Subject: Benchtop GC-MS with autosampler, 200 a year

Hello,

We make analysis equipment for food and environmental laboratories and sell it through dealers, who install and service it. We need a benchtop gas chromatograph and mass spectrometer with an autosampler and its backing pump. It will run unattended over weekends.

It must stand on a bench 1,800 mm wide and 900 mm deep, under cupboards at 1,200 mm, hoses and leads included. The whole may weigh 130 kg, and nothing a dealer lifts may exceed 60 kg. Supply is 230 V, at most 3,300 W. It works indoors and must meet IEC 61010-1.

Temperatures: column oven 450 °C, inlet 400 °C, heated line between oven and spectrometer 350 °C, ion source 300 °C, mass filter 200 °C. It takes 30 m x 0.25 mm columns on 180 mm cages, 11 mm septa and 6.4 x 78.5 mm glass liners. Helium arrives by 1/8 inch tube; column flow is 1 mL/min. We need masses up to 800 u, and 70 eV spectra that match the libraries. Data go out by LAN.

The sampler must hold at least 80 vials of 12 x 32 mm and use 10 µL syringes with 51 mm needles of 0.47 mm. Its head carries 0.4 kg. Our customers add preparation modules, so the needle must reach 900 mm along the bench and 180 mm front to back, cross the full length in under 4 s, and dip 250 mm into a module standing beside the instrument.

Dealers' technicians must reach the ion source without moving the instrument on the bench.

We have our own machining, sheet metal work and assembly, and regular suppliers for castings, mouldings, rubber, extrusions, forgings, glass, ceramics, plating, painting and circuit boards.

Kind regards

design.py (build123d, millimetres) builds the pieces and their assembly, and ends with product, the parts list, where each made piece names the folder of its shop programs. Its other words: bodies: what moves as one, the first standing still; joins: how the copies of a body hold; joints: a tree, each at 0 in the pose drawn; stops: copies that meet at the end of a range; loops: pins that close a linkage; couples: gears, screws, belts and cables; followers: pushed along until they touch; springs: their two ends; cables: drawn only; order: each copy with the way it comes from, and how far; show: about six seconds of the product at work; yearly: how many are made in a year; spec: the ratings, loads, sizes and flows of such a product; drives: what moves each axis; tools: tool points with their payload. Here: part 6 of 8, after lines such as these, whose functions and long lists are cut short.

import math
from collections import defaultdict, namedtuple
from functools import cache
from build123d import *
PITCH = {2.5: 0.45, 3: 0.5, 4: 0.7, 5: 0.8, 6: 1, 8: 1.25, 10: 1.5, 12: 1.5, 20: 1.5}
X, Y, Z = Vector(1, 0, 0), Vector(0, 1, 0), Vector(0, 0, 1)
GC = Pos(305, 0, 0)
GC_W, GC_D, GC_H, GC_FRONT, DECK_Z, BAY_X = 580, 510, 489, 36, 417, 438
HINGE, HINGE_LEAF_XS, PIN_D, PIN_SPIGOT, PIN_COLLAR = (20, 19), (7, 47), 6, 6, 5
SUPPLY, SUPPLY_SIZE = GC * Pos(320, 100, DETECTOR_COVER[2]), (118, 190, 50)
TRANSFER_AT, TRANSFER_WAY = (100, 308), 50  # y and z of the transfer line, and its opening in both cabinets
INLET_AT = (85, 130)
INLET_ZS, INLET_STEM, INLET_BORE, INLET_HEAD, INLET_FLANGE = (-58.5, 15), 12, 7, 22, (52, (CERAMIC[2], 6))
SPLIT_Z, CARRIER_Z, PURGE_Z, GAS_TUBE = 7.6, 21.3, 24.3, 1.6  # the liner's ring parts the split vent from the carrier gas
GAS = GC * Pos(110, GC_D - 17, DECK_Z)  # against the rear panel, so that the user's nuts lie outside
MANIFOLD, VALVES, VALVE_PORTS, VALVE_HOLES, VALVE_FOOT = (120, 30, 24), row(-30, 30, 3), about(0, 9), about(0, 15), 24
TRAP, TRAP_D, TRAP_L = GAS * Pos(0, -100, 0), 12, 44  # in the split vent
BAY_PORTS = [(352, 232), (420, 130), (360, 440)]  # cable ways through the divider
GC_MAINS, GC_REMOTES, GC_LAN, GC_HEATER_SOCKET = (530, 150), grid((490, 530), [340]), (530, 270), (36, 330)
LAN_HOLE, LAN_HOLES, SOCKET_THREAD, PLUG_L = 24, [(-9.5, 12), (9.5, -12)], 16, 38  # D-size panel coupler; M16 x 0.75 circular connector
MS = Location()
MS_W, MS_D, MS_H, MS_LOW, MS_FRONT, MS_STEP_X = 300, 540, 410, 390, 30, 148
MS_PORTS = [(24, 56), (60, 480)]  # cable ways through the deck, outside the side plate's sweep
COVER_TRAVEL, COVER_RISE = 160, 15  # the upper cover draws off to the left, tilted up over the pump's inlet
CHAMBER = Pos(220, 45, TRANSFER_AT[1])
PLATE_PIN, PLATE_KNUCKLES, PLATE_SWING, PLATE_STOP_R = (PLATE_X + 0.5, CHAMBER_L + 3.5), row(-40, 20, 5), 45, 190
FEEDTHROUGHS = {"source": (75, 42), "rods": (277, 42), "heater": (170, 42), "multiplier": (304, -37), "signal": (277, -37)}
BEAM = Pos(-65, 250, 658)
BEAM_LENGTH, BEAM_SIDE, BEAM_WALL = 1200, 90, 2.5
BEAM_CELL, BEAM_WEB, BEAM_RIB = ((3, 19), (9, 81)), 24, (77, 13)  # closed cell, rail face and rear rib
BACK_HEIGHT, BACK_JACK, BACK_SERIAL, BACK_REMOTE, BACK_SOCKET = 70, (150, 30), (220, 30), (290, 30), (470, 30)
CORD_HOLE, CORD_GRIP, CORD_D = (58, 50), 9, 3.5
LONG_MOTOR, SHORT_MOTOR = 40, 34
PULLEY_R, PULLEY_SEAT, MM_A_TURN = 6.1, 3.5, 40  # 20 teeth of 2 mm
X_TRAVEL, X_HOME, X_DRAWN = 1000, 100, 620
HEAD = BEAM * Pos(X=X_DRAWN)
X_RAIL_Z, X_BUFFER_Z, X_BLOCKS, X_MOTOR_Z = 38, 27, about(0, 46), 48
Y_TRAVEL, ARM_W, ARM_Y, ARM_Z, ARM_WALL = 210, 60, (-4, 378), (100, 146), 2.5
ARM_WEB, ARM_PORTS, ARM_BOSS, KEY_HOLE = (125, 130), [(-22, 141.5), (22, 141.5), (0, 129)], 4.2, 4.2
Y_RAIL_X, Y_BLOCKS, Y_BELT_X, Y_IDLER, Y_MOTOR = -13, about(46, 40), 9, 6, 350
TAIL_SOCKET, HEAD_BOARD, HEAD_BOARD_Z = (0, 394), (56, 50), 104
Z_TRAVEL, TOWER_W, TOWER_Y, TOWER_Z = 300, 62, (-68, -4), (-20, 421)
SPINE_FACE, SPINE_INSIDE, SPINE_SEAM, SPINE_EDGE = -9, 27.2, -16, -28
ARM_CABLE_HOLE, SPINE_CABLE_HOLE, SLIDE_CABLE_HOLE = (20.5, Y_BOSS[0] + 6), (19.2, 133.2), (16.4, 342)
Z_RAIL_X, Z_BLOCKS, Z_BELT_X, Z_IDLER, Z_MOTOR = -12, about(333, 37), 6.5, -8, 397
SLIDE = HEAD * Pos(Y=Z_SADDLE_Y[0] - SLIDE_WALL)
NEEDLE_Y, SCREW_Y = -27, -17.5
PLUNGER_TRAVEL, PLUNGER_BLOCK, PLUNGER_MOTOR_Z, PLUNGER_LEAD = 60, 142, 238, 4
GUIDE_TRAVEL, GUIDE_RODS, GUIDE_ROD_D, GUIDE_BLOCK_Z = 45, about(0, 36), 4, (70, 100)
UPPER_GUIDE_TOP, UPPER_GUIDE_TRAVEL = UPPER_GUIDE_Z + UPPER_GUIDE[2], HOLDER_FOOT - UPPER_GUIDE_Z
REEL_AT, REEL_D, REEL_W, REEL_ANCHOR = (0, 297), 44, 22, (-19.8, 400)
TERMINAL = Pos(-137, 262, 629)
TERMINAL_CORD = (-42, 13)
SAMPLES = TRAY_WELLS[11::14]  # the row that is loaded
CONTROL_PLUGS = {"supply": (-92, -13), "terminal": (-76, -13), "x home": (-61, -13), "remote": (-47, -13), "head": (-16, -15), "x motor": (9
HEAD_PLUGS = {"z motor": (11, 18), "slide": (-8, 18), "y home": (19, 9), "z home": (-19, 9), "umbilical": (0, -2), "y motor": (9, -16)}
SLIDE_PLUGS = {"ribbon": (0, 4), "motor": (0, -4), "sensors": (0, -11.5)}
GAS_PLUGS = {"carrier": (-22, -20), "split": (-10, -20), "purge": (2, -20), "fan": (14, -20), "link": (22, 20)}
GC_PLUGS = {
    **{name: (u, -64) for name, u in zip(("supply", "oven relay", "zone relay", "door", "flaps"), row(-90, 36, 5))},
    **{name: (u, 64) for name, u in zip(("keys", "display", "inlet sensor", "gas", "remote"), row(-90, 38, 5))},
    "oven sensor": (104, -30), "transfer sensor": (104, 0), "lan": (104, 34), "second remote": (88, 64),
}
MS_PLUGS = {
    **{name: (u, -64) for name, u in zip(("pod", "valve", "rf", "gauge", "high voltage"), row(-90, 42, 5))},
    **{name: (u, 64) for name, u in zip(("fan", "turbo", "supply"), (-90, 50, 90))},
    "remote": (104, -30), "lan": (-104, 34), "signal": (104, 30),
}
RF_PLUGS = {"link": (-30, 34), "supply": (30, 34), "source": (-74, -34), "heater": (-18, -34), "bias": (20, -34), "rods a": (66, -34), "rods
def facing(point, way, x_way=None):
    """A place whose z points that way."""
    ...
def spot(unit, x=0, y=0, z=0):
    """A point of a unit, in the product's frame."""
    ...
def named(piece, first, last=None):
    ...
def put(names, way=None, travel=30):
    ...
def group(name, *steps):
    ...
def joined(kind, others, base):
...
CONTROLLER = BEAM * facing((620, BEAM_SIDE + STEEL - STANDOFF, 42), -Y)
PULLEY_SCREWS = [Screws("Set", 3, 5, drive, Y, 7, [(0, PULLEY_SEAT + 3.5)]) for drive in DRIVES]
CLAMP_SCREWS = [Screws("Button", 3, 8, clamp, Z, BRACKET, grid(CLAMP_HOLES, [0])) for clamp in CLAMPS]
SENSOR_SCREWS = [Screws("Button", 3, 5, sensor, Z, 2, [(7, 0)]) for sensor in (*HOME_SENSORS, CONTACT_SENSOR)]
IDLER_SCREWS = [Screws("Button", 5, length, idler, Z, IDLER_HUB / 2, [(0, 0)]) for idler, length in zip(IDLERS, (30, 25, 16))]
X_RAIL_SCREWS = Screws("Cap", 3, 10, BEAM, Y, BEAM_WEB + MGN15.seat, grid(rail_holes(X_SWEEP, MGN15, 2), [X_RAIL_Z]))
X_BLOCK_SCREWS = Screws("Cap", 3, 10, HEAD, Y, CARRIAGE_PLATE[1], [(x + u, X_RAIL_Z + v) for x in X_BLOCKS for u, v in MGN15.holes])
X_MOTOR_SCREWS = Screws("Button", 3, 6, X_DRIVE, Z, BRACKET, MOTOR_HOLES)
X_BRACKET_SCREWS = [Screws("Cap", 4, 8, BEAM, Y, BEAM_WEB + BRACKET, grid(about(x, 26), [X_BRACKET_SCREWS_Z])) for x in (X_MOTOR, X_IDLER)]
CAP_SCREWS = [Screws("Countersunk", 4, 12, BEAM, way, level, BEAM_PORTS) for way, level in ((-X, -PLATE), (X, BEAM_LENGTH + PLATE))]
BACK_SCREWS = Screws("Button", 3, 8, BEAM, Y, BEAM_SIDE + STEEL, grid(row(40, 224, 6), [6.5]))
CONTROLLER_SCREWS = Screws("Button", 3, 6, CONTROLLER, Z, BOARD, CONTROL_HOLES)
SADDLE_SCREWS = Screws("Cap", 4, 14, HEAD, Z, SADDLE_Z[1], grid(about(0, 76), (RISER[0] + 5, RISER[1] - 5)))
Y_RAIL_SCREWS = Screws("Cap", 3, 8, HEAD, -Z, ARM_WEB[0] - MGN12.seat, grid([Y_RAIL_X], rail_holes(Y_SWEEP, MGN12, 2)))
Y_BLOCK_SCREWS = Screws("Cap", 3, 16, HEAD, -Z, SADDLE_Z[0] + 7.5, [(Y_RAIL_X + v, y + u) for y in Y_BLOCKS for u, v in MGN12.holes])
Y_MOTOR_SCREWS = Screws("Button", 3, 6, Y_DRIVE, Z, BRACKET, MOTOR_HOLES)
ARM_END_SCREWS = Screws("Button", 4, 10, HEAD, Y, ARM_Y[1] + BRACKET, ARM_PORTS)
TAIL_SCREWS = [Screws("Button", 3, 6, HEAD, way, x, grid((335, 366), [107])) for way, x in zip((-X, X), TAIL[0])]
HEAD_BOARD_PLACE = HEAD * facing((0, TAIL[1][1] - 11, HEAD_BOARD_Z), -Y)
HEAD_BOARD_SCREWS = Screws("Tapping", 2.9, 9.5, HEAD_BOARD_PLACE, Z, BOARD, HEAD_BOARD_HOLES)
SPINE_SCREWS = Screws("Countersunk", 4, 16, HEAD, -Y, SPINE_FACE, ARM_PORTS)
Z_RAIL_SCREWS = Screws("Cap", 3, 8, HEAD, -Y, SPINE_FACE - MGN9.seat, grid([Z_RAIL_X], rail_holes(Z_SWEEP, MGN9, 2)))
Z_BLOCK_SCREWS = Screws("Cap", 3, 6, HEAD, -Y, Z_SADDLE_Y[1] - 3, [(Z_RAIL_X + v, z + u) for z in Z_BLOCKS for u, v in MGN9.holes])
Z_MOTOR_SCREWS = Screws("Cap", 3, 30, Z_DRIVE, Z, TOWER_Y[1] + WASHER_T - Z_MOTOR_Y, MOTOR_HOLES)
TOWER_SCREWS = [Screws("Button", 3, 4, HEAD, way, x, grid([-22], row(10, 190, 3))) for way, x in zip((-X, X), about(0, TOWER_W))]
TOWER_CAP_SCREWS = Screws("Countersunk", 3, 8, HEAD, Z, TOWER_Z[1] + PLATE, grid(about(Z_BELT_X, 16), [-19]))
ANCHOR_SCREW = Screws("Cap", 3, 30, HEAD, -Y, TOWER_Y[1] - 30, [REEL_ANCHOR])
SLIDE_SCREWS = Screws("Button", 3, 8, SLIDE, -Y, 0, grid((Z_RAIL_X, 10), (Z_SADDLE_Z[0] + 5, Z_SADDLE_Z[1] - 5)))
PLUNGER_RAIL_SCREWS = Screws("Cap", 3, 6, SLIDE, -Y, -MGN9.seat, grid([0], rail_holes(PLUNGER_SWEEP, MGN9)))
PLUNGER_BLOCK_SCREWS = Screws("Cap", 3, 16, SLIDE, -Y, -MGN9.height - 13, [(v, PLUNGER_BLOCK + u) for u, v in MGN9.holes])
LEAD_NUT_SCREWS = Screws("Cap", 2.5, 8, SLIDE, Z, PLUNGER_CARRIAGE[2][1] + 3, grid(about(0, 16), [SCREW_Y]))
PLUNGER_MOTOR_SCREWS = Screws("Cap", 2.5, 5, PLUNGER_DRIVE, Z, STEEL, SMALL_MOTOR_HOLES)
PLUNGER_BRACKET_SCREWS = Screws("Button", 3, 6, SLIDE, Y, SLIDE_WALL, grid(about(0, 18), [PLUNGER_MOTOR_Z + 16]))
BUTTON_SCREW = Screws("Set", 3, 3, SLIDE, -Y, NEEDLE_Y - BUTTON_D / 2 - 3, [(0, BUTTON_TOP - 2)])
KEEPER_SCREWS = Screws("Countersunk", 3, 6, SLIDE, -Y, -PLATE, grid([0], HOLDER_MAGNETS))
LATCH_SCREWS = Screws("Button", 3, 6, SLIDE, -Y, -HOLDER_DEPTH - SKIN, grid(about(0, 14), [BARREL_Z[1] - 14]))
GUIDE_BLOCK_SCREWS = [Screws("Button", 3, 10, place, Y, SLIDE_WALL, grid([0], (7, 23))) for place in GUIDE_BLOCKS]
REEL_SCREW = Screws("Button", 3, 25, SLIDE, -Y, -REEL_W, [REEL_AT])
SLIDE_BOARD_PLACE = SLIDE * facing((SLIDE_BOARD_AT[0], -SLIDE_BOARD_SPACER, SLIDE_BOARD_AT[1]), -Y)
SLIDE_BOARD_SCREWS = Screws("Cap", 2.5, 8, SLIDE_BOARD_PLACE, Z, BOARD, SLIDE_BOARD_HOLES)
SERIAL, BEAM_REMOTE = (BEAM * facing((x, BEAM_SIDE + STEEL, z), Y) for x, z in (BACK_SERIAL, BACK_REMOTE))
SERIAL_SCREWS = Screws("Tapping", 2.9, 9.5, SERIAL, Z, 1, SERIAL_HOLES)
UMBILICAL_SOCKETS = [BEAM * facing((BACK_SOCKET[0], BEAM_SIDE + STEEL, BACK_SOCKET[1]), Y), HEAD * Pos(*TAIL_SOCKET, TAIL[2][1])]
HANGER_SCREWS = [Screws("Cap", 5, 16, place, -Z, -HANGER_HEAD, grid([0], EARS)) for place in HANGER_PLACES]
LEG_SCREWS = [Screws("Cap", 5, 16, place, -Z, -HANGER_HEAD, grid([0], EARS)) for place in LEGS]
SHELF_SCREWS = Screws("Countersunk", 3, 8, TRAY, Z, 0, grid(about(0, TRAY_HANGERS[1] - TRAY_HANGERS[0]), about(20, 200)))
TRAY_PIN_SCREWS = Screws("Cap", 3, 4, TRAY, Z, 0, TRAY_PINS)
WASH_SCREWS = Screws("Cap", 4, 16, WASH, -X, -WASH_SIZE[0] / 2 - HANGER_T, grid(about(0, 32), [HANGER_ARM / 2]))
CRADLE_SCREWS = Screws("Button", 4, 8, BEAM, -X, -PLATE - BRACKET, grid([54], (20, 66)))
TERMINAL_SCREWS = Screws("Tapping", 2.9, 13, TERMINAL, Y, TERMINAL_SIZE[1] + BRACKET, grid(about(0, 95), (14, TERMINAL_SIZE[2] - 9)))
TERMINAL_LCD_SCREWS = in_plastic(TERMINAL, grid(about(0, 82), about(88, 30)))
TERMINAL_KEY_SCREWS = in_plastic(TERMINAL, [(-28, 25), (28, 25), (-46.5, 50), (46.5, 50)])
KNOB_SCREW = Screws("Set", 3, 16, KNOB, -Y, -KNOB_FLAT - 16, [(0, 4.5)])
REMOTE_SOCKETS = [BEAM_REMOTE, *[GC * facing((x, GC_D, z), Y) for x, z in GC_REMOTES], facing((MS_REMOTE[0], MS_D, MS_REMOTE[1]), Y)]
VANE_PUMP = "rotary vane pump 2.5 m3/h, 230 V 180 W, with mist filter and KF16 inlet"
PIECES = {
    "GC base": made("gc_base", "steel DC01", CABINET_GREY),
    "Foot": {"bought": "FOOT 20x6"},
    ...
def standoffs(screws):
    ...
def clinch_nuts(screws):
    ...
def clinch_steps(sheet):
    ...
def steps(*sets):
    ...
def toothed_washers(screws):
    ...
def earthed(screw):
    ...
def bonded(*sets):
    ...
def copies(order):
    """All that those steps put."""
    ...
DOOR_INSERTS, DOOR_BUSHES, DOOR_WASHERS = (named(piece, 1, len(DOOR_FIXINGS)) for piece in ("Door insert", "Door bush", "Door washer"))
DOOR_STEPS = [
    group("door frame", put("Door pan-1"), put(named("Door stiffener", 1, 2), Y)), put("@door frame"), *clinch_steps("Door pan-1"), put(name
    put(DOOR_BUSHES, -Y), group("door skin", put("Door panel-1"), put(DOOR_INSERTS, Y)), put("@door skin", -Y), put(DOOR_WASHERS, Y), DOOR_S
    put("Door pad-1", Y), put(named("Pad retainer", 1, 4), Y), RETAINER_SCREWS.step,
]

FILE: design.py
GC_JOINS = [
    *joined("glue", named("Foot", 1, 4), "GC base-1"),
    *joined("weld", ["Liner floor-1", "Liner roof-1"], "Oven liner-1"),  # spot welds
    ["Intake hood-1", "Oven liner-1", "weld"], *joined("weld", ["Duct-1", "Intake duct-1"], "Duct plate-1"), *joined("weld", named("Door stiffener", 1, 2), "Door pan-1"),  # TIG stitches
    *joined("press", named("Flap bush", 1, 2), "Intake duct-1"), *joined("press", named("Insert pin", 1, 2), "Inlet body-1"),
    ["Stay pivot-1", "Lower leaf-2", "press"], ["Stay pin-1", "Stay link-1", "press"],
    ["Impeller-1", "Fan hub-1", "weld"],  # TIG
    ["Cable bush-1", "Oven frame-1", "press"], ["Hinge pin-1", "Lower leaf-1", "press"], ["Hinge pin-2", "Upper leaf-1", "press"],
    *joined("press", named("Insert", 1, 4), "Bezel-1"), *joined("press", DOOR_INSERTS, "Door panel-1"),  # melted in
    *joined("glue", ["Display window-1", "Display lens-1"], "Bezel-1"),
    *joined("press", named("Pad standoff", 1, 4), "Door pan-1"),
    ["Glass liner-1", "Liner seal-1", "press"],  # the squeezed ring grips it
    *joined("press", standoffs(GC_BOARD_SCREWS), "Divider-1"), *joined("press", standoffs(GAS_BOARD_SCREWS), "GC deck-1"),
    *[["Column-1", peg, "rests"] for peg in named("Column peg", 1, 2)],
    ["Sampler supply-1", "Detector cover-1", "rests"],
]
OVEN_STEPS = [
    group("liner", put("Oven liner-1"), put("Intake hood-1", -Y), put("Liner floor-1", -Z), put("Liner roof-1", Z)), put("@liner"),
    put("Insulation wrap-1", Y, 520), put("Insulation back-1", Y, 300),
    group("oven shell", put("Oven shell-1"), *clinch_steps("Oven shell-1"), *earthed(SHELL_EARTH), put("Oven floor-1", -Y, 280), *steps(*OVEN_FLOOR_SCREWS)),
    put("@oven shell", Y, 520), put("Oven collar-1", -Y),
    group("oven frame", put("Oven frame-1"), *clinch_steps("Oven frame-1"), *earthed(FRAME_EARTH), put("Door sensor-1", -Y), put("Sensor nut-1", Y), put("Sensor nut-2", -Y)),
    put("@oven frame", -Y, 40), SHELL_SCREWS.step,
    put(named("Shroud post", 1, 4), -Y, 280), POST_SCREWS.step,
    put(["Fan motor-1", "Fan rotor-1"], Y, 80), FAN_MOTOR_SCREWS.step,
    group("impeller", put("Impeller-1"), put("Fan hub-1", -Y)), put("@impeller", -Y, 240), FAN_SCREW.step,
    group("shroud", put("Shroud-1"), put(named("Column peg", 1, 2), -Y), PEG_SCREWS.step, put("Oven heater-1", Y), HEATER_SCREWS.step),
    put("@shroud", -Y, 300), SHROUD_SCREWS.step,
    put(["Oven sensor-1", "Oven cut-out-1"], Y, 85), *steps(*PROBE_SCREWS),
    group(
        "flap unit", group("ducts", put("Duct plate-1"), put(["Duct-1", "Intake duct-1"], Z, 80)), put("@ducts"), put("Flap bush-1", -X, 8), put("Flap bush-2", X, 8),
        put("Flap collar-1", Z, 60), put("Flap shaft-1", -X, 300), put("Flap collar-2", X, 100), put(named("Flap", 1, 2), Y, 220), *steps(*FLAP_SCREWS, *COLLAR_SCREWS, FLAP_STOPS),
    ),
    put("@flap unit", Y, 60), DUCT_SCREWS.step, put("Flap bracket-1", Y), FLAP_BRACKET_SCREWS.step,
    put("Flap coupling-1", X, 50), put(["Short stepper-3", "Short stepper rotor-3"], X, 40), FLAP_MOTOR_SCREWS.step, *steps(*COUPLING_SCREWS),
]
INLET_STEPS = [
    put("Inlet body-1"), put(named("Insert pin", 1, 2), Z), group("inlet block", put("Inlet block-1"), put("Inlet heater-1", Z)), put("@inlet block", -Z, 60), INLET_BLOCK_SCREW.step,
    put("Base seal-1", -Z), put("Base nut-1", -Z), put("Column ferrule-1", -Z), put("Column nut-1", -Z), put("Glass liner-1", Z, 100), put("Liner seal-1", Z),
    put("Inlet insert-1", Z), put("Insert nut-1", Z), put("Septum-1", Z), put("Septum nut-1", Z),
]
GC_STEPS = [
    put("GC base-1"), *clinch_steps("GC base-1"), put(named("Foot", 1, 4), -Z), *earthed(BOND_EARTH),
    group("oven", *OVEN_STEPS), put("@oven", Z, 60), FRAME_BASE_SCREWS.step, put("Cable bush-1", -Y, 10),
    group("lower hinge", put("Lower leaf-1"), put("Hinge pin-1", Z)), put("@lower hinge", -Y), LOWER_LEAF_SCREWS.step,
    group("stay", put("Lower leaf-2"), put("Stay link-1", Z), put(["Stay pivot-1", "Stay pin-1"], Z)), put("@stay", -Y), STAY_LEAF_SCREWS.step,
    group("gc plinth", put("GC plinth-1"), put("Mains switch-1", -Y), put("Switch nut-1", Y, 40), group("latch", put("Door latch-1"), put("Latch spring-1", -Z)), put("@latch", Y, 40)),
    put("@gc plinth", -Y, 40), PLINTH_SCREWS.step, put("Latch bracket-1", Z, 12), LATCH_BRACKET_SCREWS.step,
    group("divider", put("Divider-1"), put(standoffs(GC_BOARD_SCREWS), -X, 12), put(named("Grommet", 1, 3), X, 10)),
    put("@divider", Z, 500), DIVIDER_SCREWS.step, FRAME_BAY_SCREWS.step,
    group("gc deck", put("GC deck-1"), *clinch_steps("GC deck-1"), put(standoffs(GAS_BOARD_SCREWS), -Z, 12)), put("@gc deck", Z, 110), DECK_BAY_SCREWS.step,
    put("Leg bracket-1", Z), LEG_BRACKET_SCREWS.step, put("Split trap-1", Z), TRAP_SCREWS.step,
    put(named("Ceramic spacer", 1, 3), Z), group("inlet", *INLET_STEPS), put("@inlet", Z, 90), INLET_SCREWS.step,
    group(
        "gas module", put("Manifold-1"), put(named("Port seal", 1, 6), Z), put(["Gas valve-1", *named("Flow valve", 1, 2)], Z), VALVE_SCREWS.step,
        put(named("Capillary fitting", 1, 3), -Y, 45), put(named("Tube fitting", 1, 3), Y),
    ),
    put("@gas module", Z), MANIFOLD_SCREWS.step, put("Gas board-1", Z), GAS_BOARD_SCREWS.step,
    put(["Transformer-1", "Power supply-1"], Z, 60), *steps(TRANSFORMER_SCREWS, GC_PSU_SCREWS), *earthed(GC_EARTH), *earthed(GC_STRAP_SCREWS[0]),
    put(["GC board-1", *named("Heater relay", 1, 2), "Fuse block-1", "Contactor-1"], X, 140), *steps(GC_BOARD_SCREWS, *RELAY_SCREWS, FUSE_SCREWS, CONTACTOR_SCREWS[0]),
    put("Side rail-1", X, 40), SIDE_RAIL_SCREWS[0].step,
    group(
        "bezel", put("Bezel-1"), put(named("Insert", 1, 4), Y), put("Display window-1", -Y, 70), put("Display lens-1", -Y), put(["GC display-1", "GC keys-1"], Y, 80),
        GC_LCD_SCREWS.step, put("GC switches-1", Y, 80), GC_KEY_SCREWS.step,
    ),
    put("@bezel", -Y), {"put": BEZEL_SCREWS.names[::2], "path": [[0, 45, 0], [130, 0, 0]]}, {"put": BEZEL_SCREWS.names[1::2], "path": [[0, 12, 0], [0, 0, 40]]},
    group(
        "gc rear", put("GC rear panel-1"), *clinch_steps("GC rear panel-1"), *earthed(GC_STRAP_SCREWS[1]),
        put(["Mains inlet-1", "LAN socket-1", "Heater socket-1", *named("Remote socket", 2, 3)], Y, 50), *steps(GC_MAINS_SCREWS, GC_LAN_SCREWS), put(["Socket nut-1", *named("Socket nut", 5, 6)], -Y),
    ),
    put("@gc rear", Y, 60), *bonded(REAR_BASE_SCREWS), *steps(REAR_DECK_SCREWS, REAR_BAY_SCREWS, SIDE_RAIL_SCREWS[1]),
    group("rear cover", put("Rear cover-1"), put("Inlet fan-1", -Y), INLET_FAN_SCREWS.step, put("Fan cover-1", -Y, 50), FAN_COVER_SCREWS.step),
    put("@rear cover", Z, 80),
    put("GC left panel-1", -X), *bonded(LEFT_BASE_SCREWS, LEFT_TOP_SCREWS), *steps(LEFT_FRAME_SCREWS, LEFT_DECK_SCREWS),
]
GC_CLOSING_STEPS = [
    {"put": ["Column union-1"], "path": [[16, 0, 0], [0, -140, 0]]},
    {"put": ["Inlet cup-1"], "path": [[0, 0, -38], [45, 0, 0], [0, -150, 0]]}, CUP_SCREW.step, put("Heater plug-1", Y),
    {"put": ["Column-1"], "path": [[0, 0, 2.5], [0, -140, 0]]},
    group("door", *DOOR_STEPS), {"put": ["@door"], "path": [[0, 0, 8], [0, -60, 0]]},
    group("upper hinge", put("Upper leaf-1"), put("Hinge pin-2", -Z)), put("@upper hinge", Z), UPPER_LEAF_SCREWS.step,
    put("Detector cover-1", Z, 80), DETECTOR_COVER_SCREWS.step, put("Inlet cover-1", Z, 80), INLET_COVER_SCREWS.step,
    put("Bay cover-1", Z), REAR_TOP_SCREWS.step,
    put("GC right panel-1", X), *bonded(RIGHT_BASE_SCREWS, RIGHT_TOP_SCREWS), RIGHT_FRAME_SCREWS.step,
    put("Sampler supply-1", Z),
]

MS_JOINS = [
    *joined("glue", named("Foot", 5, 8), "MS base-1"),
    *joined("press", standoffs(MS_BOARD_SCREWS), "MS divider-1"), ["Cable bush-2", "MS front wall-1", "press"],
    *joined("press", named("Cover stud", 1, len(COVER_STUDS)), "MS front wall-1"), ["Hood pane-1", "Hood-1", "glue"],
    *joined("glue", named("Grille magnet", 1, 3), "Grille-1"), *joined("magnet", named("Grille magnet", 1, 3), "MS front wall-1"),
    ["High-voltage boot-1", "High-voltage feedthrough-1", "press"], ["Pump plug-1", "Pump outlet-1", "press"],  # pushed on by hand
    ["Transfer tube-1", "Transfer flange-1", "weld"],  # TIG
    ["Transfer core-1", "Transfer tube-1", "braze"],
    ["Analyser hatch-1", "Analyser cover-1", "rests"],
    ["Column union-1", "Transfer tube-1", "crimp"],  # its nut swages a ring onto the tube
    *joined("magnet", named("Source magnet", 1, 2), "Magnet yoke-1"),
    ["Pump foot-1", "Drip tray-1", "rests"],
]
PUMP_PARTS = [f"{name}-1" for name, piece in PIECES.items() if piece.get("bought") == VANE_PUMP]
SOURCE_STEPS = [
    put("Source body-1"), put("Drawout plate-1", Y), put("Lens insulator-1", Y), put("Lens spacer-1", Y), put("Lens-1", Y), put("Lens spacer-2", Y), put("Entrance lens-1", Y),
    put(named("Lens bush", 1, 2), -X), put(named("Lens lug", 1, 2), -X), *steps(LENS_SCREWS, STACK_SCREW),
    group("repeller", put("Repeller-1"), put("Repeller insulator-1", -Y), put("Repeller nut-1", -Y)), put("@repeller", -Y),
    put("Source heater-1", -Y), put(named("Filament", 1, 2), -Y), FILAMENT_SCREWS.step,
]
ANALYSER_STEPS = [
    put("Side plate-1"), put([*named("Feedthrough", 1, 3), "Multiplier feedthrough-1", "Signal feedthrough-1"], -X), put("High-voltage feedthrough-1", -X, 50), put("High-voltage boot-1", -X),
    put(named("Board spacer", 1, 6), -X), put("RF board-1", -X), RF_BOARD_SCREWS.step,
    put("Magnet yoke-1", X), YOKE_SCREWS.step, put(named("Source magnet", 1, 2), X), put("Detector-1", X), DETECTOR_SCREWS.step,
    group(
        "mass filter", put("Radiator-1"), put("Quad stop-1", X, 12), put("Quadrupole-1", Y, 210), put(named("Quad plunger", 1, 2), Z, 12), put("Ceramic spacer-8", Y), QUAD_STOP_SCREW.step,
        put("Quad heater-1", Z), QUAD_HEATER_SCREWS.step, put(named("Ceramic spacer", 4, 7), -Y), group("source", *SOURCE_STEPS), put("@source", -Y), SOURCE_SCREWS.step,
    ),
    put(named("Radiator spacer", 1, 4), X), put("@mass filter", X, 80), RADIATOR_SCREWS.step,
]
VACUUM_STEPS = [
    put("MS deck-1"), put(named("Grommet", 4, 5), Z, 10), put("Tall buffer-5", Z, 10), put("Chamber-1", Z), CHAMBER_SCREWS.step,
    put("Turbo seal-1", -Z), put("Turbo pump-1", -Z), put(named("Turbo claw", 1, 4), -Z), put(named("Claw washer", 1, 4), -Z), TURBO_SCREWS.step,
    put("View seal-2", -Y), put("View glass-1", -Y), put("View seal-1", -Y), put("View ring-1", -Y), VIEW_SCREWS.step,
    put("High-voltage supply-1", Z), HV_SCREWS.step, put(["Vent valve-1", "Calibrant valve-1"], Z), put("Vacuum gauge-1", Y),
    put("Side seal-1", -X), group("analyser", *ANALYSER_STEPS), put("@analyser", -X, 90), put(named("Thumbscrew", 1, 2), -X),
    put(["Plate hinge-1", "Hinge leaf-1"], Y), *steps(HINGE_SCREWS, LEAF_SCREWS),
    group("transfer core", put("Transfer tube-1"), put("Transfer core-1", X, 150)),
    group("transfer line", put("Transfer flange-1"), put("@transfer core", X, 60), {"put": ["Transfer seal-1"], "in_place": "opened"}),  # the ring is stretched into its groove
    put("@transfer line", X, 50), TRANSFER_SCREWS.step, put("Transfer heater-1", X, 100), SLEEVE_SCREW.step, put("Transfer jacket-1", X, 100),
]
MS_STEPS = [
    put("MS base-1"), *clinch_steps("MS base-1"), put(named("Foot", 5, 8), -Z),
    put(["Power supply-2", "Turbo driver-1", "Toroid-1"], Z, 60), *steps(MS_PSU_SCREWS, TURBO_DRIVER_SCREWS, TOROID_SCREW), *earthed(MS_EARTH), *earthed(MS_STRAP_SCREWS[0]),
    group("ms divider", put("MS divider-1"), put(standoffs(MS_BOARD_SCREWS), X, 12), put("Grommet-6", X, 10), put(["MS board-1", "Contactor-2"], -X), *steps(MS_BOARD_SCREWS, CONTACTOR_SCREWS[1])),
    put("@ms divider", Z, 60), MS_DIVIDER_SCREWS.step,
    group("ms front", put("MS front wall-1"), *clinch_steps("MS front wall-1"), put(named("Cover stud", 1, 2), X, 8), put(named("Cover stud", 3, 6), -X, 8)),
    put("@ms front", -Y), *bonded(WALL_BASE_SCREWS), put("Cable bush-2", -Y, 10), put("Turbo fan-1", Y), MS_FAN_SCREWS.step,
    group("ms plinth", put("MS plinth-1"), put("Mains switch-2", -Y), put("Switch nut-2", Y)), put("@ms plinth", -Y), MS_PLINTH_SCREWS.step,
    group(
        "pod", put("Pod-1"), put(["Pod display-1", "Pod keys-1"], Y), POD_LCD_SCREWS.step, put("Pod switches-1", Y), POD_KEY_SCREWS.step, put("Fascia-1", Y), POD_SCREWS.step,
    ),
    group("hood", put("Hood-1"), put("Hood pane-1", Y)), put("@hood", -Y), HOOD_SCREWS.step,
    group("vacuum system", *VACUUM_STEPS), {"put": ["@vacuum system"], "path": [[0, 16, 0], [0, 0, 320]]}, *steps(WALL_DECK_SCREWS, DECK_DIVIDER_SCREWS),
    put("@pod", -Y), FASCIA_SCREWS.step, group("grille", put("Grille-1"), put(named("Grille magnet", 1, 3), Y), put("Air filter-1", Y)), put("@grille", -Y),
    group(
        "ms rear", put("MS rear panel-1"), *clinch_steps("MS rear panel-1"), *earthed(MS_STRAP_SCREWS[1]),
        put(["Mains inlet-2", "LAN socket-2", "Pump outlet-1", "Remote socket-4", "Gland-1"], Y, 50), *steps(MS_MAINS_SCREWS, MS_LAN_SCREWS, OUTLET_SCREWS),
        put(["Socket nut-7", "Gland nut-1"], -Y), put("Grommet-7", Y, 10),
    ),
    put("@ms rear", Y, 60), *bonded(MS_REAR_SCREWS),
]
# With the instrument installed, these three slide off to the rear, the upper cover to the left, and the grille to the front
COVER_WAY = (-X).rotate(Axis.Y, COVER_RISE)
MS_COVER_STEPS = [
    put([*named("Lower cover", 1, 2), "Analyser cover-1"], Y, MS_D), *bonded(*LOWER_COVER_SCREWS, ANALYSER_COVER_SCREWS),
    put("Upper cover-1", COVER_WAY, COVER_TRAVEL), *bonded(*UPPER_COVER_SCREWS), put("Analyser hatch-1", Z, 12),
]
COVER_TURNS, THUMBSCREW_TURNS = 12 * 360, 10 * 360  # until they are out of their threads
COVER_OFF = {f"cover screw {k}": COVER_TURNS for k in (1, 2)}
PLATE_FREE = {**COVER_OFF, "upper cover": COVER_TRAVEL, **{f"thumbscrew {k}": THUMBSCREW_TURNS for k in (1, 2)}}
MS_BODIES = {
    **{name: [*screw.names, *toothed_washers(screw)] for name, screw in zip(COVER_OFF, UPPER_COVER_SCREWS)},
    "upper cover": ["Upper cover-1"],
    **{f"thumbscrew {k}": [f"Thumbscrew-{k}"] for k in (1, 2)},
    "side plate": [*copies(ANALYSER_STEPS), "Hinge leaf-1", *LEAF_SCREWS.names],
}
MS_JOINTS = [
    *[joint(name, "screw", "frame", name, screw.ends(0)[0], pitch=PITCH[4], range=[0, COVER_TURNS], comes_out=True) for name, screw in zip(COVER_OFF, UPPER_COVER_SCREWS)],
    joint("upper cover", "slide", "frame", "upper cover", facing((0, MS_D / 2, MS_LOW), COVER_WAY), range=[0, COVER_TRAVEL], comes_out=True, after=COVER_OFF, holds_by="hand"),  # unscrewed, it is carried away
    *[
        joint(f"thumbscrew {k}", "screw", "frame", f"thumbscrew {k}", place, pitch=PITCH[5], range=[0, THUMBSCREW_TURNS], comes_out=True, after={**COVER_OFF, "upper cover": COVER_TRAVEL})
        for k, place in enumerate(THUMBSCREWS, 1)
    ],
    joint("side plate", "hinge", "frame", "side plate", PLATE_HINGE * Rot(X=180), range=[0, PLATE_SWING], after=PLATE_FREE, holds_by=["Thumbscrew-1", "Side plate-1"]),
]
MS_STOPS = stops("side plate", [0, PLATE_SWING], ["Side plate-1", "Chamber-1"], ["Side plate-1", "Tall buffer-5"])

X_CARRIAGE = ["X carriage-1", *named("X block", 1, 2), "Belt clamp-1", "Y saddle-1", *named("Y block", 1, 2), "Belt clamp-2", *names(X_BLOCK_SCREWS, *CLAMP_SCREWS[:2], SADDLE_SCREWS, Y_BLOCK_SCREWS)]
ARM = [
    "Arm-1", "Y rail-1", "Arm end-1", "Short stepper-1", "Y belt-1", "Idler hub-2", "Idler spacer-2", "Home sensor-2", "Tail cover-1", "Head board-1", "Umbilical socket-2", "Umbilical plug-2", "Socket nut-3",
    "Tower spine-1", "Z rail-1", "Z motor mount-1", "Short stepper-2", "Z belt-1", "Idler hub-3", "Idler washer-1", "Home sensor-3", "Tower cover-1", "Tower pane-1", "Tower cap-1", "Anchor sleeve-1",
    *named("Tall buffer", 3, 4), *named("Short buffer", 1, 2), *named("Motor washer", 1, 4), "Lead bush-1", "Slot bush-1",
    *names(Y_RAIL_SCREWS, Y_MOTOR_SCREWS, ARM_END_SCREWS, *TAIL_SCREWS, HEAD_BOARD_SCREWS, *IDLER_SCREWS[1:], *SENSOR_SCREWS[1:3]),
    *names(SPINE_SCREWS, Z_RAIL_SCREWS, Z_MOTOR_SCREWS, *TOWER_SCREWS, TOWER_CAP_SCREWS, ANCHOR_SCREW),
]
SYRINGE_SLIDE = [
    "Z saddle-1", *named("Z block", 1, 2), "Belt clamp-3", "Slide-1", "Plunger rail-1", "Plunger bracket-1", "Plunger motor-1", "Home sensor-4", "Contact sensor-1", "Balance reel-1",
    "Syringe holder-1", "Syringe latch-1", "Syringe-1", *named("Holder magnet", 1, 2), *named("Guide block", 1, 2), *named("Guide spring", 1, 2), *named("Short buffer", 3, 4),
    "Syringe pad-1", "Lead bush-2", "Slide board-1", *named("Board sleeve", 1, 2), *named("Keeper", 1, 2), *clinch_nuts(PLUNGER_BRACKET_SCREWS),
    *names(Z_BLOCK_SCREWS, CLAMP_SCREWS[2], SLIDE_SCREWS, PLUNGER_RAIL_SCREWS, PLUNGER_MOTOR_SCREWS, PLUNGER_BRACKET_SCREWS),
    *names(*SENSOR_SCREWS[3:], KEEPER_SCREWS, LATCH_SCREWS, *GUIDE_BLOCK_SCREWS, REEL_SCREW, SLIDE_BOARD_SCREWS),
]
SAMPLER_BODIES = {
    "carriage": X_CARRIAGE,
    "arm": ARM,
    "slide": SYRINGE_SLIDE,
    "plunger": ["Plunger block-1", "Plunger carriage-1", "Lead nut-1", "Plunger-1", *names(PLUNGER_BLOCK_SCREWS, LEAD_NUT_SCREWS, BUTTON_SCREW)],
    "needle guide": ["Needle guide-1", *named("Guide rod", 1, 2), *named("Guide clip", 1, 2), *named("Vial magnet", 1, 2)],
    "upper guide": ["Upper guide-1", *named("Upper rod", 1, 2), *named("Guide clip", 3, 4)],
    "x rotor": ["Long stepper rotor-1", "Pulley-1", *PULLEY_SCREWS[0].names],
    "y rotor": ["Short stepper rotor-1", "Pulley-2", *PULLEY_SCREWS[1].names],
    "z rotor": ["Short stepper rotor-2", "Pulley-3", *PULLEY_SCREWS[2].names],
    "lead screw": ["Lead screw-1"],
    **{f"{axis} idler": [f"Idler-{k}"] for k, axis in enumerate("xyz", 1)},
}
X_RANGE = [X_HOME - X_DRAWN, X_HOME + X_TRAVEL - X_DRAWN]

SAMPLER_JOINTS = [
    joint("x", "slide", "frame", "carriage", HEAD * facing((0, BEAM_WEB, X_RAIL_Z), X), range=X_RANGE),
    joint("y", "slide", "carriage", "arm", HEAD * facing((Y_RAIL_X, sum(Y_BLOCKS) / 2, ARM_WEB[0]), -Y), range=[0, Y_TRAVEL]),
    joint("z", "slide", "arm", "slide", HEAD * facing((Z_RAIL_X, SPINE_FACE, sum(Z_BLOCKS) / 2), -Z), range=[0, Z_TRAVEL]),
    joint("plunger", "slide", "slide", "plunger", SLIDE * Pos(Z=PLUNGER_BLOCK), range=[0, PLUNGER_TRAVEL]),
    joint("needle guide", "slide", "slide", "needle guide", SLIDE * Pos(0, SCREW_Y, GUIDE_BLOCK_Z[0]), range=[0, GUIDE_TRAVEL]),
    joint("upper guide", "slide", "slide", "upper guide", SLIDE * Pos(0, NEEDLE_Y, GUIDE_BLOCK_Z[0]), range=[0, UPPER_GUIDE_TRAVEL]),
    *[joint(f"{axis} rotor", "hinge", body, f"{axis} rotor", drive) for axis, body, drive in zip("xyz", ("frame", "arm", "arm"), DRIVES)],
    *[joint(f"{axis} idler", "hinge", body, f"{axis} idler", idler) for axis, body, idler in zip("xyz", ("frame", "arm", "arm"), IDLERS)],
    joint("lead screw", "hinge", "slide", "lead screw", PLUNGER_DRIVE),
]
SAMPLER_STOPS = [
    *stops("x", X_RANGE, ["X block-1", "Tall buffer-1"], ["X block-2", "Tall buffer-2"]),
    *stops("y", [0, Y_TRAVEL], ["Y block-1", "Tall buffer-3"], ["Y block-2", "Tall buffer-4"]),
    *stops("z", [0, Z_TRAVEL], ["Z block-2", "Short buffer-2"], ["Z block-1", "Short buffer-1"]),
    *stops("plunger", [0, PLUNGER_TRAVEL], ["Plunger block-1", "Short buffer-3"], ["Plunger block-1", "Short buffer-4"]),
    *stops("needle guide", [0, GUIDE_TRAVEL], ["Guide clip-1", "Guide block-1"], ["Needle guide-1", "Syringe holder-1"]),
    *stops("upper guide", [0], ["Guide clip-3", "Guide block-1"]),
]
SAMPLER_COUPLES = [
    *[{"follows": f"{axis} rotor", "drive": axis, "ratio": way * 360 / MM_A_TURN, "between": [f"Pulley-{k}", f"Belt clamp-{k}"], "belt": f"{axis.upper()} belt-1"} for k, (axis, way) in enumerate(zip("xyz", (1, -1, 1)), 1)],
    *[{"follows": f"{axis} idler", "drive": f"{axis} rotor", "between": [f"Idler-{k}", f"Pulley-{k}"], "belt": f"{axis.upper()} belt-1"} for k, axis in enumerate("xyz", 1)],
    {"follows": "lead screw", "drive": "plunger", "ratio": 360 / PLUNGER_LEAD, "between": ["Lead screw-1", "Lead nut-1"], "unit": True},
]
SAMPLER_DRIVES = [
    {"joint": "x", "by": ["Long stepper-1", "Long stepper rotor-1"], "rated": 45, "peak": 62, "speed": 400},
    {"joint": "y", "by": ["Short stepper-1", "Short stepper rotor-1"], "rated": 32, "peak": 42, "speed": 250},
    {"joint": "z", "by": ["Short stepper-2", "Short stepper rotor-2"], "rated": 32, "peak": 42, "speed": 250},
    {"joint": "plunger", "by": ["Plunger motor-1", "Lead screw-1"], "rated": 30, "peak": 45, "speed": 80},
]
SAMPLER_JOINS = [
    ["Tower pane-1", "Tower cover-1", "glue"],
    *joined("glue", named("Holder magnet", 1, 2), "Syringe holder-1"),
    *[[magnet, keeper, "magnet"] for magnet, keeper in zip(named("Holder magnet", 1, 2), named("Keeper", 1, 2))],
    ["Syringe pad-1", "Syringe latch-1", "glue"],
    *joined("glue", named("Vial magnet", 1, 2), "Needle guide-1"),
    *joined("press", standoffs(CONTROLLER_SCREWS), "Beam back-1"),
    ["Knob insert-1", "Terminal knob-1", "press"],  # melted in
    ["Lead bush-1", "Arm-1", "press"], ["Lead bush-2", "Slide-1", "press"], ["Slot bush-1", "Tower spine-1", "press"],
    ["Vial tray-1", "Tray shelf-1", "rests"],
    *joined("rests", named("Sample vial", 1, len(SAMPLES)), "Vial tray-1"),
    *joined("rests", named("Wash vial", 1, 2), "Wash station-1"),
]


def motor_with_pulley(axis, case, rotor, k):
    return group(f"{axis} motor", put([case, rotor]), put(f"Pulley-{k + 1}", Plane(DRIVES[k]).z_dir), PULLEY_SCREWS[k].step)


def idler_steps(k, spacer):
    way = Plane(IDLERS[k]).z_dir
    return put(spacer, way, 12), put([f"Idler-{k + 1}", f"Idler hub-{k + 1}"], way, 12), IDLER_SCREWS[k].step


SLIDE_STEPS = [
    put("Slide-1"),
    put("Plunger rail-1", -Y), PLUNGER_RAIL_SCREWS.step, put("Plunger block-1", -Z, 130), put(named("Short buffer", 3, 4), -Y),
    put(["Home sensor-4", "Contact sensor-1"], -Y), SENSOR_SCREWS[3].step, SENSOR_SCREWS[4].step, put(named("Keeper", 1, 2), -Y), KEEPER_SCREWS.step,
    put(named("Guide block", 1, 2), -Y), *steps(*GUIDE_BLOCK_SCREWS),
    group("holder", put("Syringe holder-1"), put(named("Holder magnet", 1, 2), Y)), put("@holder", -Y, 50),
    group("upper guide", put("Upper guide-1"), put(named("Upper rod", 1, 2), Z)), put("@upper guide", -Z, 95), put(named("Guide clip", 3, 4), -Y, 12),
    group("needle guide", put("Needle guide-1"), put(named("Vial magnet", 1, 2), -Z), put(named("Guide rod", 1, 2), Z), put(named("Guide spring", 1, 2), Z, 120)),
    put("@needle guide", -Z, 125), put("Guide clip-1", -X, 12), put("Guide clip-2", X, 12),
    {"put": ["Syringe-1", "Plunger-1"], "path": [[0, 0, 35], [0, -40, 0]]},  # a syringe is changed this way too, with the plunger's carriage run up
    group("syringe latch", put("Syringe latch-1"), put("Syringe pad-1", Y)), put("@syringe latch", -Y), LATCH_SCREWS.step,
    {"put": ["Plunger carriage-1"], "path": [[0, 0, 6], [0, -40, 0]]}, PLUNGER_BLOCK_SCREWS.step, BUTTON_SCREW.step,
    group("plunger drive", put("Plunger bracket-1"), *clinch_steps("Plunger bracket-1"), put(["Plunger motor-1", "Lead screw-1"], Z, 110), PLUNGER_MOTOR_SCREWS.step, put("Lead nut-1", -Z)),
    put("@plunger drive", Z, 140), PLUNGER_BRACKET_SCREWS.step, LEAD_NUT_SCREWS.step,
    put("Lead bush-2", -Y, 15), put(named("Board sleeve", 1, 2), -Y), put("Slide board-1", -Y), SLIDE_BOARD_SCREWS.step,
]
ARM_STEPS = [
    put("Arm-1"), put("Lead bush-1", -Z, 40),
    put("Y rail-1", -Z, 40), Y_RAIL_SCREWS.step, put(named("Y block", 1, 2), -Y, 100), put(named("Tall buffer", 3, 4), -Z, 40), put("Home sensor-2", -Z, 40), SENSOR_SCREWS[1].step,
    *idler_steps(1, "Idler spacer-2"),
    motor_with_pulley("y", "Short stepper-1", "Short stepper rotor-1", 1),
    group("arm end", put("Arm end-1"), put("@y motor", -Z), Y_MOTOR_SCREWS.step),
    put("@arm end", Y, 60), ARM_END_SCREWS.step, {"put": ["Y belt-1"], "in_place": "threaded"},
    group("y saddle", put("Y saddle-1"), put("Belt clamp-2", X), CLAMP_SCREWS[1].step),
    put("@y saddle", -Z, 40), Y_BLOCK_SCREWS.step,
    group("tail", put("Tail cover-1"), put("Umbilical socket-2", Z), put("Socket nut-3", -Z, 8), put("Head board-1", -Y, 40), HEAD_BOARD_SCREWS.step, put("Umbilical plug-2", Z)),
    put("@tail", -Z, 100), *steps(*TAIL_SCREWS),
    put("Tower spine-1", -Y), SPINE_SCREWS.step, put("Slot bush-1", -Y),
    put("Z rail-1", -Y), Z_RAIL_SCREWS.step, put(named("Z block", 1, 2), Z, 130), put(named("Short buffer", 1, 2), -Y), put("Home sensor-3", -Y), SENSOR_SCREWS[2].step,
    *idler_steps(2, "Idler washer-1"),
    motor_with_pulley("z", "Short stepper-2", "Short stepper rotor-2", 2),
    put("Z motor mount-1", -Y), put("@z motor", -Y), put(named("Motor washer", 1, 4), Y), Z_MOTOR_SCREWS.step, {"put": ["Z belt-1"], "in_place": "threaded"},
    group("z saddle", put("Z saddle-1"), put("Belt clamp-3", X), CLAMP_SCREWS[2].step),
    put("@z saddle", -Y), Z_BLOCK_SCREWS.step, put("Anchor sleeve-1", -Y), ANCHOR_SCREW.step,
    group("slide", *SLIDE_STEPS), put("@slide", -Y, 50), SLIDE_SCREWS.step, put("Balance reel-1", -Y), REEL_SCREW.step,
    group("tower cover", put("Tower cover-1"), put("Tower pane-1", Y, 60)),
    put("@tower cover", -Y, 70), *steps(*TOWER_SCREWS), put("Tower cap-1", Z), TOWER_CAP_SCREWS.step,
]
SAMPLER_STEPS = [
    put("Beam-1"), put("Cord grip-1", -Z, 10),
    put(named("Rail nut", 1, len(X_RAIL_SCREWS.names)), X, BEAM_LENGTH),
    put("X rail-1", Y, 80), X_RAIL_SCREWS.step, put(named("X block", 1, 2), X, 640), put(named("Tall buffer", 1, 2), Y, 80), put("Home sensor-1", Y, 80), SENSOR_SCREWS[0].step,
    put("X carriage-1", Y, 80), X_BLOCK_SCREWS.step,
    motor_with_pulley("x", "Long stepper-1", "Long stepper rotor-1", 0),
    group("x drive", put("X motor bracket-1"), put("@x motor", -Z), X_MOTOR_SCREWS.step),
    put("@x drive", X, 60), X_BRACKET_SCREWS[0].step,
    group("x idler", put("X idler bracket-1"), *idler_steps(0, "Idler spacer-1"), put("Idler nut-1", -Z, 15)),
    put("@x idler", Y, 80), X_BRACKET_SCREWS[1].step,
    {"put": ["X belt-1"], "in_place": "threaded"}, put("Belt clamp-1", -Z, 12), CLAMP_SCREWS[0].step,
    group(
        "beam back", put("Beam back-1"), put(standoffs(CONTROLLER_SCREWS), Y, 12), put("Controller board-1", -Y), CONTROLLER_SCREWS.step,
        put(["Remote socket-1", "Supply jack-1", "Serial socket-1", "Umbilical socket-1"], Y), SERIAL_SCREWS.step, put(["Socket nut-4", "Jack nut-1", "Socket nut-2"], -Y), put("Umbilical plug-1", Y),
    ),
    put("@beam back", Y, 40), BACK_SCREWS.step,
    group("left cap", put("Left end cap-1"), *clinch_steps("Left end cap-1")), put("@left cap", -X), CAP_SCREWS[0].step, put("Right end cap-1", X), CAP_SCREWS[1].step,
    group("arm", *ARM_STEPS), put("@arm", Z, 150), SADDLE_SCREWS.step,
    put([*named("Leg", 1, 2), *named("Tray hanger", 1, 2), "Wash hanger-1"], -Z), put(names(*LEG_SCREWS, *HANGER_SCREWS), -Z, 40),
]
MODULE_STEPS = [
    put("Wash station-1", Z, 35), WASH_SCREWS.step, put(named("Wash vial", 1, 2), Z),
    group("shelf", put("Tray shelf-1"), *clinch_steps("Tray shelf-1")), put("@shelf", Z, 20), SHELF_SCREWS.step, TRAY_PIN_SCREWS.step, put("Vial tray-1", Z, 20), put(named("Sample vial", 1, len(SAMPLES)), Z),
    put("Terminal cradle-1", -X), CRADLE_SCREWS.step, put("Cord grip-2", -Z, 10),
    group(
        "terminal", put("Terminal case-1"), put("Terminal display-1", Y), TERMINAL_LCD_SCREWS.step,
        put("Terminal keys-1", Y), put("Terminal switches-1", Y, 40), TERMINAL_KEY_SCREWS.step,
        group("knob", put("Terminal knob-1"), put("Knob insert-1", -Z, 10)), put("@knob", -Y), KNOB_SCREW.step,
    ),
    put("@terminal", -Y, 40), TERMINAL_SCREWS.step,
]

BLACK, GREY, BROWN, EARTH, TUBE, GLASS_SLEEVE = "black rubber", "#8b8e92 rubber", "#6b4a2b rubber", "#7fae2e rubber", "stainless steel", "#e6e2d4 fibreglass"
CORD, RED = "#d8d2b4 rubber", "#b5402a rubber"


def inside(socket):
    """The last corner of a lead behind a panel socket."""
    return fixed(socket, (0, 0, -10))


def remote_lead(first, second, *points):
    """From the plug in one remote socket to the plug in another."""
    ends = [fixed(REMOTE_SOCKETS[k], (0, 0, PLUG_L), (0, 0, PLUG_L + 32)) for k in (first, second)]
    return cable(3, BLACK, *ends[0], *fixed(MS, *points), *ends[1][::-1])


def in_arm(name, d, x, *points):
    """From a plug of the head board, through the arm's duct, and on to those points."""
    u, v = HEAD_PLUGS[name]
    return cable(d, GREY, *plug(HEAD_BOARD_PLACE, (u, v), 2 * d, "arm"), *on("arm", HEAD, (x, 384, 139), (x, 330, 139), *points))


def on_slide(name, d, *points):
    """From a plug of the slide board, in front of the reel, and on to those points."""
    return cable(d, GREY, *plug(SLIDE_BOARD_PLACE, SLIDE_PLUGS[name], 6, "slide"), *on("slide", SLIDE, *points))


SAMPLER_CABLES = [
    cable(3.5, BLACK, *fixed(SUPPLY, (-25, SUPPLY_SIZE[1], 20), (-25, 215, 20)), *fixed(MS, (600, 360, 492), (600, 530, 492), (560, 570, 394), (128, 570, 394), (128, 400, 394), (90, 368, 600)), *fixed(BEAM, (BACK_JACK[0], 116, 30), (BACK_JACK[0], 90, 30))),
    cable(3, GREY, *plug(CONTROLLER, CONTROL_PLUGS["supply"], 11), *fixed(BEAM, (480, 64, 12), (210, 64, 12), (BACK_JACK[0], 64, 30), (BACK_JACK[0], 78.5, 30))),
    *twin(cable(3, GREY, *plug(CONTROLLER, CONTROL_PLUGS["x motor"], 13), *fixed(BEAM, (790, 62, 4.5), (1080, 58, 4.5)), *fixed(X_DRIVE, (50, 0, 4.5 - LONG_MOTOR), (26, 0, 4.5 - LONG_MOTOR)))),
    cable(2, GREY, *plug(CONTROLLER, CONTROL_PLUGS["x home"], 18), *fixed(BEAM, (490, 57, 4), (110, 57, 4), (42, 64, 8), (42, 77, 24), (42, 77, 69), (42, 30, 70), (53, 25.5, 71.5))),
    cable(3, GREY, *plug(CONTROLLER, CONTROL_PLUGS["remote"], 14), *fixed(BEAM, (500, 61, 20), (350, 61, 20), (BACK_REMOTE[0], 64, 30)), *inside(BEAM_REMOTE)),
    remote_lead(0, 1, (226, 430, 412), (226, 580, 412)),
    cable(2.5, GREY, *plug(CONTROLLER, CONTROL_PLUGS["host"], 9), *fixed(BEAM, (490, 66, 46), (250, 66, 46), (BACK_SERIAL[0], 66, 30)), *fixed(SERIAL, (0, 0, -9))),
    spliced(
        cable(CORD_D, CORD, *fixed(TERMINAL, (-30, 12.5, 76), (-30, 19, 66), (-40, 17, 40), (*TERMINAL_CORD, 10), (*TERMINAL_CORD, -140))),
        coiled(CORD_D, CORD, (-185, 277, 478), (-189, 280, 420), (-160, 286, 305), (-108, 292, 228), (-52, 294, 260), (-27, 296, 345), (-14, 298, 510), (-13, 299, 640)),
        cable(CORD_D, CORD, *fixed(BEAM, (*CORD_HOLE, -6), (*CORD_HOLE, 18), (120, 69, 7), (470, 69, 7), (510, 60, 29)), *plug(CONTROLLER, CONTROL_PLUGS["terminal"])[::-1]),
    ),
    *twin(cable(0.6, GREY, *fixed(TERMINAL, (14, 6.5, 56), (14, 17, 60), (14, 17, 76), (14, 12.5, 76)))),
    cable(5, GREY, *plug(CONTROLLER, CONTROL_PLUGS["head"], 19), *fixed(BEAM, (540, 56, 40), (BACK_SOCKET[0], 56, 30)), *inside(UMBILICAL_SOCKETS[0])),
    loop(
        6, BLACK, ("frame", spot(UMBILICAL_SOCKETS[0], z=PLUG_L), Y), ("frame", (400, 490, 702), (-0.2, 1, 0.15)), ("frame", (320, 570, 714), -X), ("arm", (246, 480, 722), (-0.2, -1, 0.15)),
        ("arm", (256, 388, 786), (0.35, -0.2, 1)), ("arm", (354, 420, 848), (1, 0.5, 0.15)), ("arm", (460, 480, 849), (1, 0.65, -0.15)),
        ("arm", (538, 540, 844), (0.5, 1, 0.2)), ("arm", (555, 616, 872), Y), ("arm", spot(UMBILICAL_SOCKETS[1], z=PLUG_L), -Z),
    ),
    cable(4, GREY, *on("arm", UMBILICAL_SOCKETS[1], (0, 0, -10)), *on("arm", HEAD, (*TAIL_SOCKET, HEAD_BOARD_Z + HEAD_PLUGS["umbilical"][1])), plug(HEAD_BOARD_PLACE, HEAD_PLUGS["umbilical"], body="arm")[0]),
    *twin(cable(2.5, GREY, *plug(HEAD_BOARD_PLACE, HEAD_PLUGS["y motor"], 12, "arm"), *on("arm", Y_DRIVE, (40, 0, 4.5 - SHORT_MOTOR), (26, 0, 4.5 - SHORT_MOTOR)))),
    in_arm("y home", 1.5, 13, (15, 90, 134), (*ARM_CABLE_HOLE, 134), (*ARM_CABLE_HOLE, 120), (13.5, 37, 121)),
    *twin(in_arm("z motor", 2.5, 10.5, (10.5, 120, 135), (22, 20, 133.2), (22, -14, 133.2), (25, -14, 160), (25, -10.5, 200), (25, -10.5, 369), (24, -58.5, 369), (Z_BELT_X + 8, -58.5, 362), (Z_BELT_X, -58.5, 371))),
    in_arm("z home", 1.5, -13, (-10, 200, 136), (8, 100, 137), (19, 10, 133.8), (19, -13, 133.8), (21, -13, 160), (21, -10, 200), (21, -10, 366), (11, -10, 366)),
    spliced(
        in_arm("slide", 0.6, -10, (-7, 200, 135), (8, 100, 135), (22.5, 10, 131.8), (22.5, -12, 131.8), (22.5, -12, 126)),
        cable(0.6, GREY, *on("slide", SLIDE, (22, 6, 300), (22, 6, 325), (18, 7, SLIDE_CABLE_HOLE[1]), (18, -16, SLIDE_CABLE_HOLE[1])), *plug(SLIDE_BOARD_PLACE, SLIDE_PLUGS["ribbon"], 4, "slide")[::-1]),
    ),
    *twin(on_slide("motor", 2, (25, SCREW_Y, 330), (25, SCREW_Y, 266), (18, SCREW_Y, 266))),
    on_slide("sensors", 1.2, (21.8, -14, 324), (21.8, -1, 318), (21.8, -1, 180), (21.8, -1, 133.5)),
    on_slide("sensors", 1.2, (-22, -14, 324), (-22, -1, 318), (-21.8, -1, 180), (-21.8, -1, GUIDE_BLOCK_Z[1] + 16.5)),
    loop(0.5, TUBE, ("slide", spot(SLIDE, REEL_ANCHOR[0], -3.5, REEL_AT[1] + 9.8), Z), ("arm", spot(HEAD, REEL_ANCHOR[0], -32.5, REEL_ANCHOR[1] - 2.5), Z)),
]


def gc_lead(name, d, out, *points, finish=GREY):
    return cable(d, finish, *plug(GC_BOARD, GC_PLUGS[name], out), *fixed(GC, *points))


def through_divider(port, dy=0, dz=0, x=475):
    """Two corners, from the electronics bay to the oven's side."""
    y, z = BAY_PORTS[port]
    return (x, y + dy, z + dz), (405, y + dy, z + dz)


def gc_wire(d, finish, *points):
    return cable(d, finish, *fixed(GC, *points))


def to_inlet(x, z=422):
    """Corners from under the rear cover to under the inlet cover."""
    return (x, 350, z), (x, 215, z)


GC_CABLES = [
    gc_wire(4.5, BROWN, (535, 468, 150), (535, 436, 150), (503, 436, 153), (503, 481, 153), (469.5, 481, 153)),
    gc_wire(4.5, BROWN, (469.5, 458, 153), (488, 458, 153), (488, 458, 118), (548, 380, 114), (548, 274, 80), (548, 274, 36)),
    gc_wire(2.5, BROWN, (541, 468, 160), (541, 430, 160), (562, 330, 120), (562, 100, 60), (543.4, 70, 21), (543.4, 17, 20)),  # by the button to the contactor's coil
    gc_wire(2.5, BROWN, (538.6, 17, 20), (538.6, 70, 21), (556, 100, 64), (556, 330, 130), (496, 430, 170), (492, 469, 153), (469.5, 469, 153)),
    gc_wire(3, EARTH, (505.5, 485, 9.6), (485, 485, 12), (485, 503, 80), (505.5, 506.8, 80)),
    gc_wire(3, EARTH, (525, 468, 140), (525, 455, 140), (545, 455, 118), (551, 485, 100), (551, 485, 14), (555.5, 485, 9.6)),
    gc_wire(4, BROWN, (536, 274, 36), (536, 274, 62), (536, 352, 62)),
    gc_wire(4.5, BROWN, (524, 274, 36), (524, 274, 100), (500, 343, 153), (457.5, 343, 153)),
    gc_wire(4, BROWN, (500, 352, 66), (500, 320, 66), (500, 192, 146), (457.5, 192, 146)),
    gc_wire(3, BROWN, (457.5, 208, 146), (490, 208, 146), (490, 274, 153), (457.5, 274, 153)),
    gc_wire(3, EARTH, (300, 395.5, 9.6), (300, 375, 12), (297, 330, 24), (297, 307, 30), (297, 304, 40.5)),
    gc_wire(3, EARTH, (300, 404.5, 9.6), (300, 440, 12), (300, 446, 256), (129, 446, 256), (129, 386, 250), (151, 386, 250)),
    gc_lead("lan", 4, 26, (500, 400, 300), (GC_LAN[0], 440, GC_LAN[1]), (GC_LAN[0], GC_D - 18, GC_LAN[1])),
    *[gc_lead(name, 3, out, (x, 400, z), (x, GC_D - 10, z)) for name, out, (x, z) in zip(("remote", "second remote"), (24, 30), GC_REMOTES)],
    gc_lead("supply", 4, 40, (495, 200, 190), (490, 274, 80), (490, 274, 36)),
    gc_lead("oven relay", 2.5, 25, (482, 315, 190), (482, 315, 153), (457.5, 315, 153)),
    gc_lead("zone relay", 2.5, 20, (477, 245, 190), (477, 245, 153), (457.5, 245, 153)),
    gc_wire(4.5, GLASS_SLEEVE, (457.5, 335, 153), (490, 335, 153), *through_divider(0, -5, -5, 490), (330, 350, 352), (277, 350, 352), (277, 321, 352)),
    gc_wire(3, GLASS_SLEEVE, (273, 321, 352), (273, 342, 352), (232, 345, 339), (232, 325, 339)),
    gc_wire(3, GLASS_SLEEVE, (202, 325, 339), (202, 360, 339), (330, 362, 330), *through_divider(0, 5, -5, 484)[::-1], (484, 327, 153), (457.5, 327, 153)),
    gc_wire(4, BROWN, (457.5, 321, 153), (496, 321, 153), *through_divider(1, 5, 5, 496), (380, 440, 250), (135, 440, 250), (135, 376, 240), (151, 376, 240)),
    gc_lead("oven sensor", 2.5, 18, *through_divider(0, -5, 5, 473), (340, 372, 372), (157, 345, 372), (157, 340, 352), (157, 321, 352)),
    gc_lead("transfer sensor", 2, 24, *through_divider(0, 0, 8, 479), (350, 450, 333), (GC_HEATER_SOCKET[0], 450, 333), (GC_HEATER_SOCKET[0], GC_D - 10, 333)),
    gc_wire(3, GLASS_SLEEVE, (457.5, 267, 153), (478, 267, 153), *through_divider(0, 5, 4, 478), (350, 456, 327), (GC_HEATER_SOCKET[0], 456, 327), (GC_HEATER_SOCKET[0], GC_D - 10, 327)),
    *twin(gc_lead("flaps", 3, 32, (487, 400, 200), *through_divider(1, -5, 5, 487), (400, 385, 198), (414.5, 342, 198), (414.5, 342, 174))),
    gc_lead("door", 3, 38, (493, 390, 190), *through_divider(1, 0, -5, 493), (345, 340, 35), (340, 280, 35), (340, 110, 35), (340, 85, 55), (340, 61.4, 55)),
    loop(2.5, EARTH, ("frame", spot(GC, 49.5, 32.4, 55), (1, -0.15, 0)), ("frame", spot(GC, 84, 24, 52), (0, -0.6, -0.8)), ("door", spot(GC, 44.5, HINGE[1], 42.5), -X)),
    gc_lead("display", 3, 50, (505, 70, 356), (505, 25, 356), (505, -5, 388), (505, -18, 388)),
    *twin(gc_lead("keys", 3, 40, (497, 70, 338), (497, -24, 338))),
    gc_lead("gas", 4, 25, *through_divider(2, 5, 0, 480), (330, 460, 455), (262, 460, 455), (262, 460, 432)),
    gc_lead("inlet sensor", 1.5, 18, *through_divider(2, -5, 4, 473), *to_inlet(137, 426), (75.5, 185, 426), (75.5, 162, 419.2), (75.5, 130, 419.2), (75.5, 130, 416), finish=GLASS_SLEEVE),
    gc_wire(1.8, GLASS_SLEEVE, (457.5, 257, 153), (510, 257, 153), *through_divider(2, -4, -4, 510), *to_inlet(134, 426), (73.5, 185, 426), (73.5, 162, 419.2), (73.5, 130, 419.2), (73.5, 130, 416)),
    *[
        lead for k, (name, x) in enumerate(zip(("purge", "split", "carrier"), VALVES[::-1]))
        for lead in twin(cable(2, GREY, *plug(GAS_BOARD_PLACE, GAS_PLUGS[name], 14), *fixed(GAS, (100, -56 - 3 * k, 40), (x, -44 - 3 * k, 56), (x, -13, 56))))
    ],
    *twin(cable(2, GREY, *plug(GAS_BOARD_PLACE, GAS_PLUGS["fan"], 18), *fixed(GC, (240, 350, 440), (128, 330, 427), (128, 289, 427), (109, 289, 436)))),
    gc_wire(GAS_TUBE, TUBE, (80, 466, 431), (80, 340, 431), (120, 315, 422), (120, 215, 422), (90, 175, 424.5), (88, 158, 424.5), (85, 152, DECK_Z + CARRIER_Z), (85, 137.2, DECK_Z + CARRIER_Z)),
    gc_wire(GAS_TUBE, TUBE, (110, 466, 431), (110, 393 + TRAP_L / 2, 431)),
    gc_wire(GAS_TUBE, TUBE, (110, 393 - TRAP_L / 2, 431), (110, 345, 431), (124, 322, 422), (124, 215, 422), (85, 175, DECK_Z + SPLIT_Z), (85, 140, DECK_Z + SPLIT_Z)),
    gc_wire(GAS_TUBE, TUBE, (140, 466, 431), (140, 350, 431), (128, 322, 422), (128, 215, 422), (122, 134, 424.5), (113, 132, 424.5), (107, 130, DECK_Z + PURGE_Z), (92.2, 130, DECK_Z + PURGE_Z)),
    gc_wire(0.5, "#c48a25 paint", (127.5, 144, 240), (127.5, 144, 280), (*INLET_AT, 315), (*INLET_AT, DECK_Z + INLET_ZS[0] + 5)),
    gc_wire(0.5, "#c48a25 paint", (217, 144, 329.5), (180, 140, 329.5), (120, *TRANSFER_AT), (-79, *TRANSFER_AT)),
]


def ms_lead(name, d, out, *points):
    return cable(d, GREY, *plug(MS_BOARD, MS_PLUGS[name], out), *fixed(MS, *points))


def through_deck(port, dx=0, dy=0, low=205, high=275):
    x, y = MS_PORTS[port]
    return (x + dx, y + dy, low), (x + dx, y + dy, high)


def ms_wire(d, finish, *points):
    return cable(d, finish, *fixed(MS, *points))


def on_plate(unit, *points):
    return on("side plate", unit, *points)


def rf_plug(name, out):
    return plug(RF_BOARD_PLACE, RF_PLUGS[name], out, "side plate")


def in_vacuum(port, dy, *points):
    """A lead from a pin of a feedthrough to the analyser."""
    y, z = FEEDTHROUGHS[port]
    return cable(1, GLASS_SLEEVE, *on_plate(CHAMBER, (-57.7, y + dy, z), (-35, y + dy, z), *points))


MS_CABLES = [
    ms_wire(4.5, BROWN, (55, 498, 117), (55, 468, 117), (90, 468, 117)),
    ms_wire(4.5, BROWN, (90, 442, 117), (66, 442, 117), (66, 442, 72), (100, 516, 70), (250, 520, 70), (250, 494, 62), (250, 494, 36)),
    ms_wire(2.5, BROWN, (49, 498, 110), (49, 460, 110), (30, 380, 70), (30, 120, 14), (77.6, 70, 23), (77.6, 17, 22)),  # by the button to the contactor's coil
    ms_wire(2.5, BROWN, (82.4, 17, 22), (82.4, 70, 23), (90, 300, 14), (58, 380, 70), (58, 454, 117), (90, 454, 117)),
    ms_wire(3, EARTH, (50, 498, 98), (50, 484, 98), (22, 484, 85), (15, 512, 60), (15, 512, 14), (19.5, 512, 9.6)),
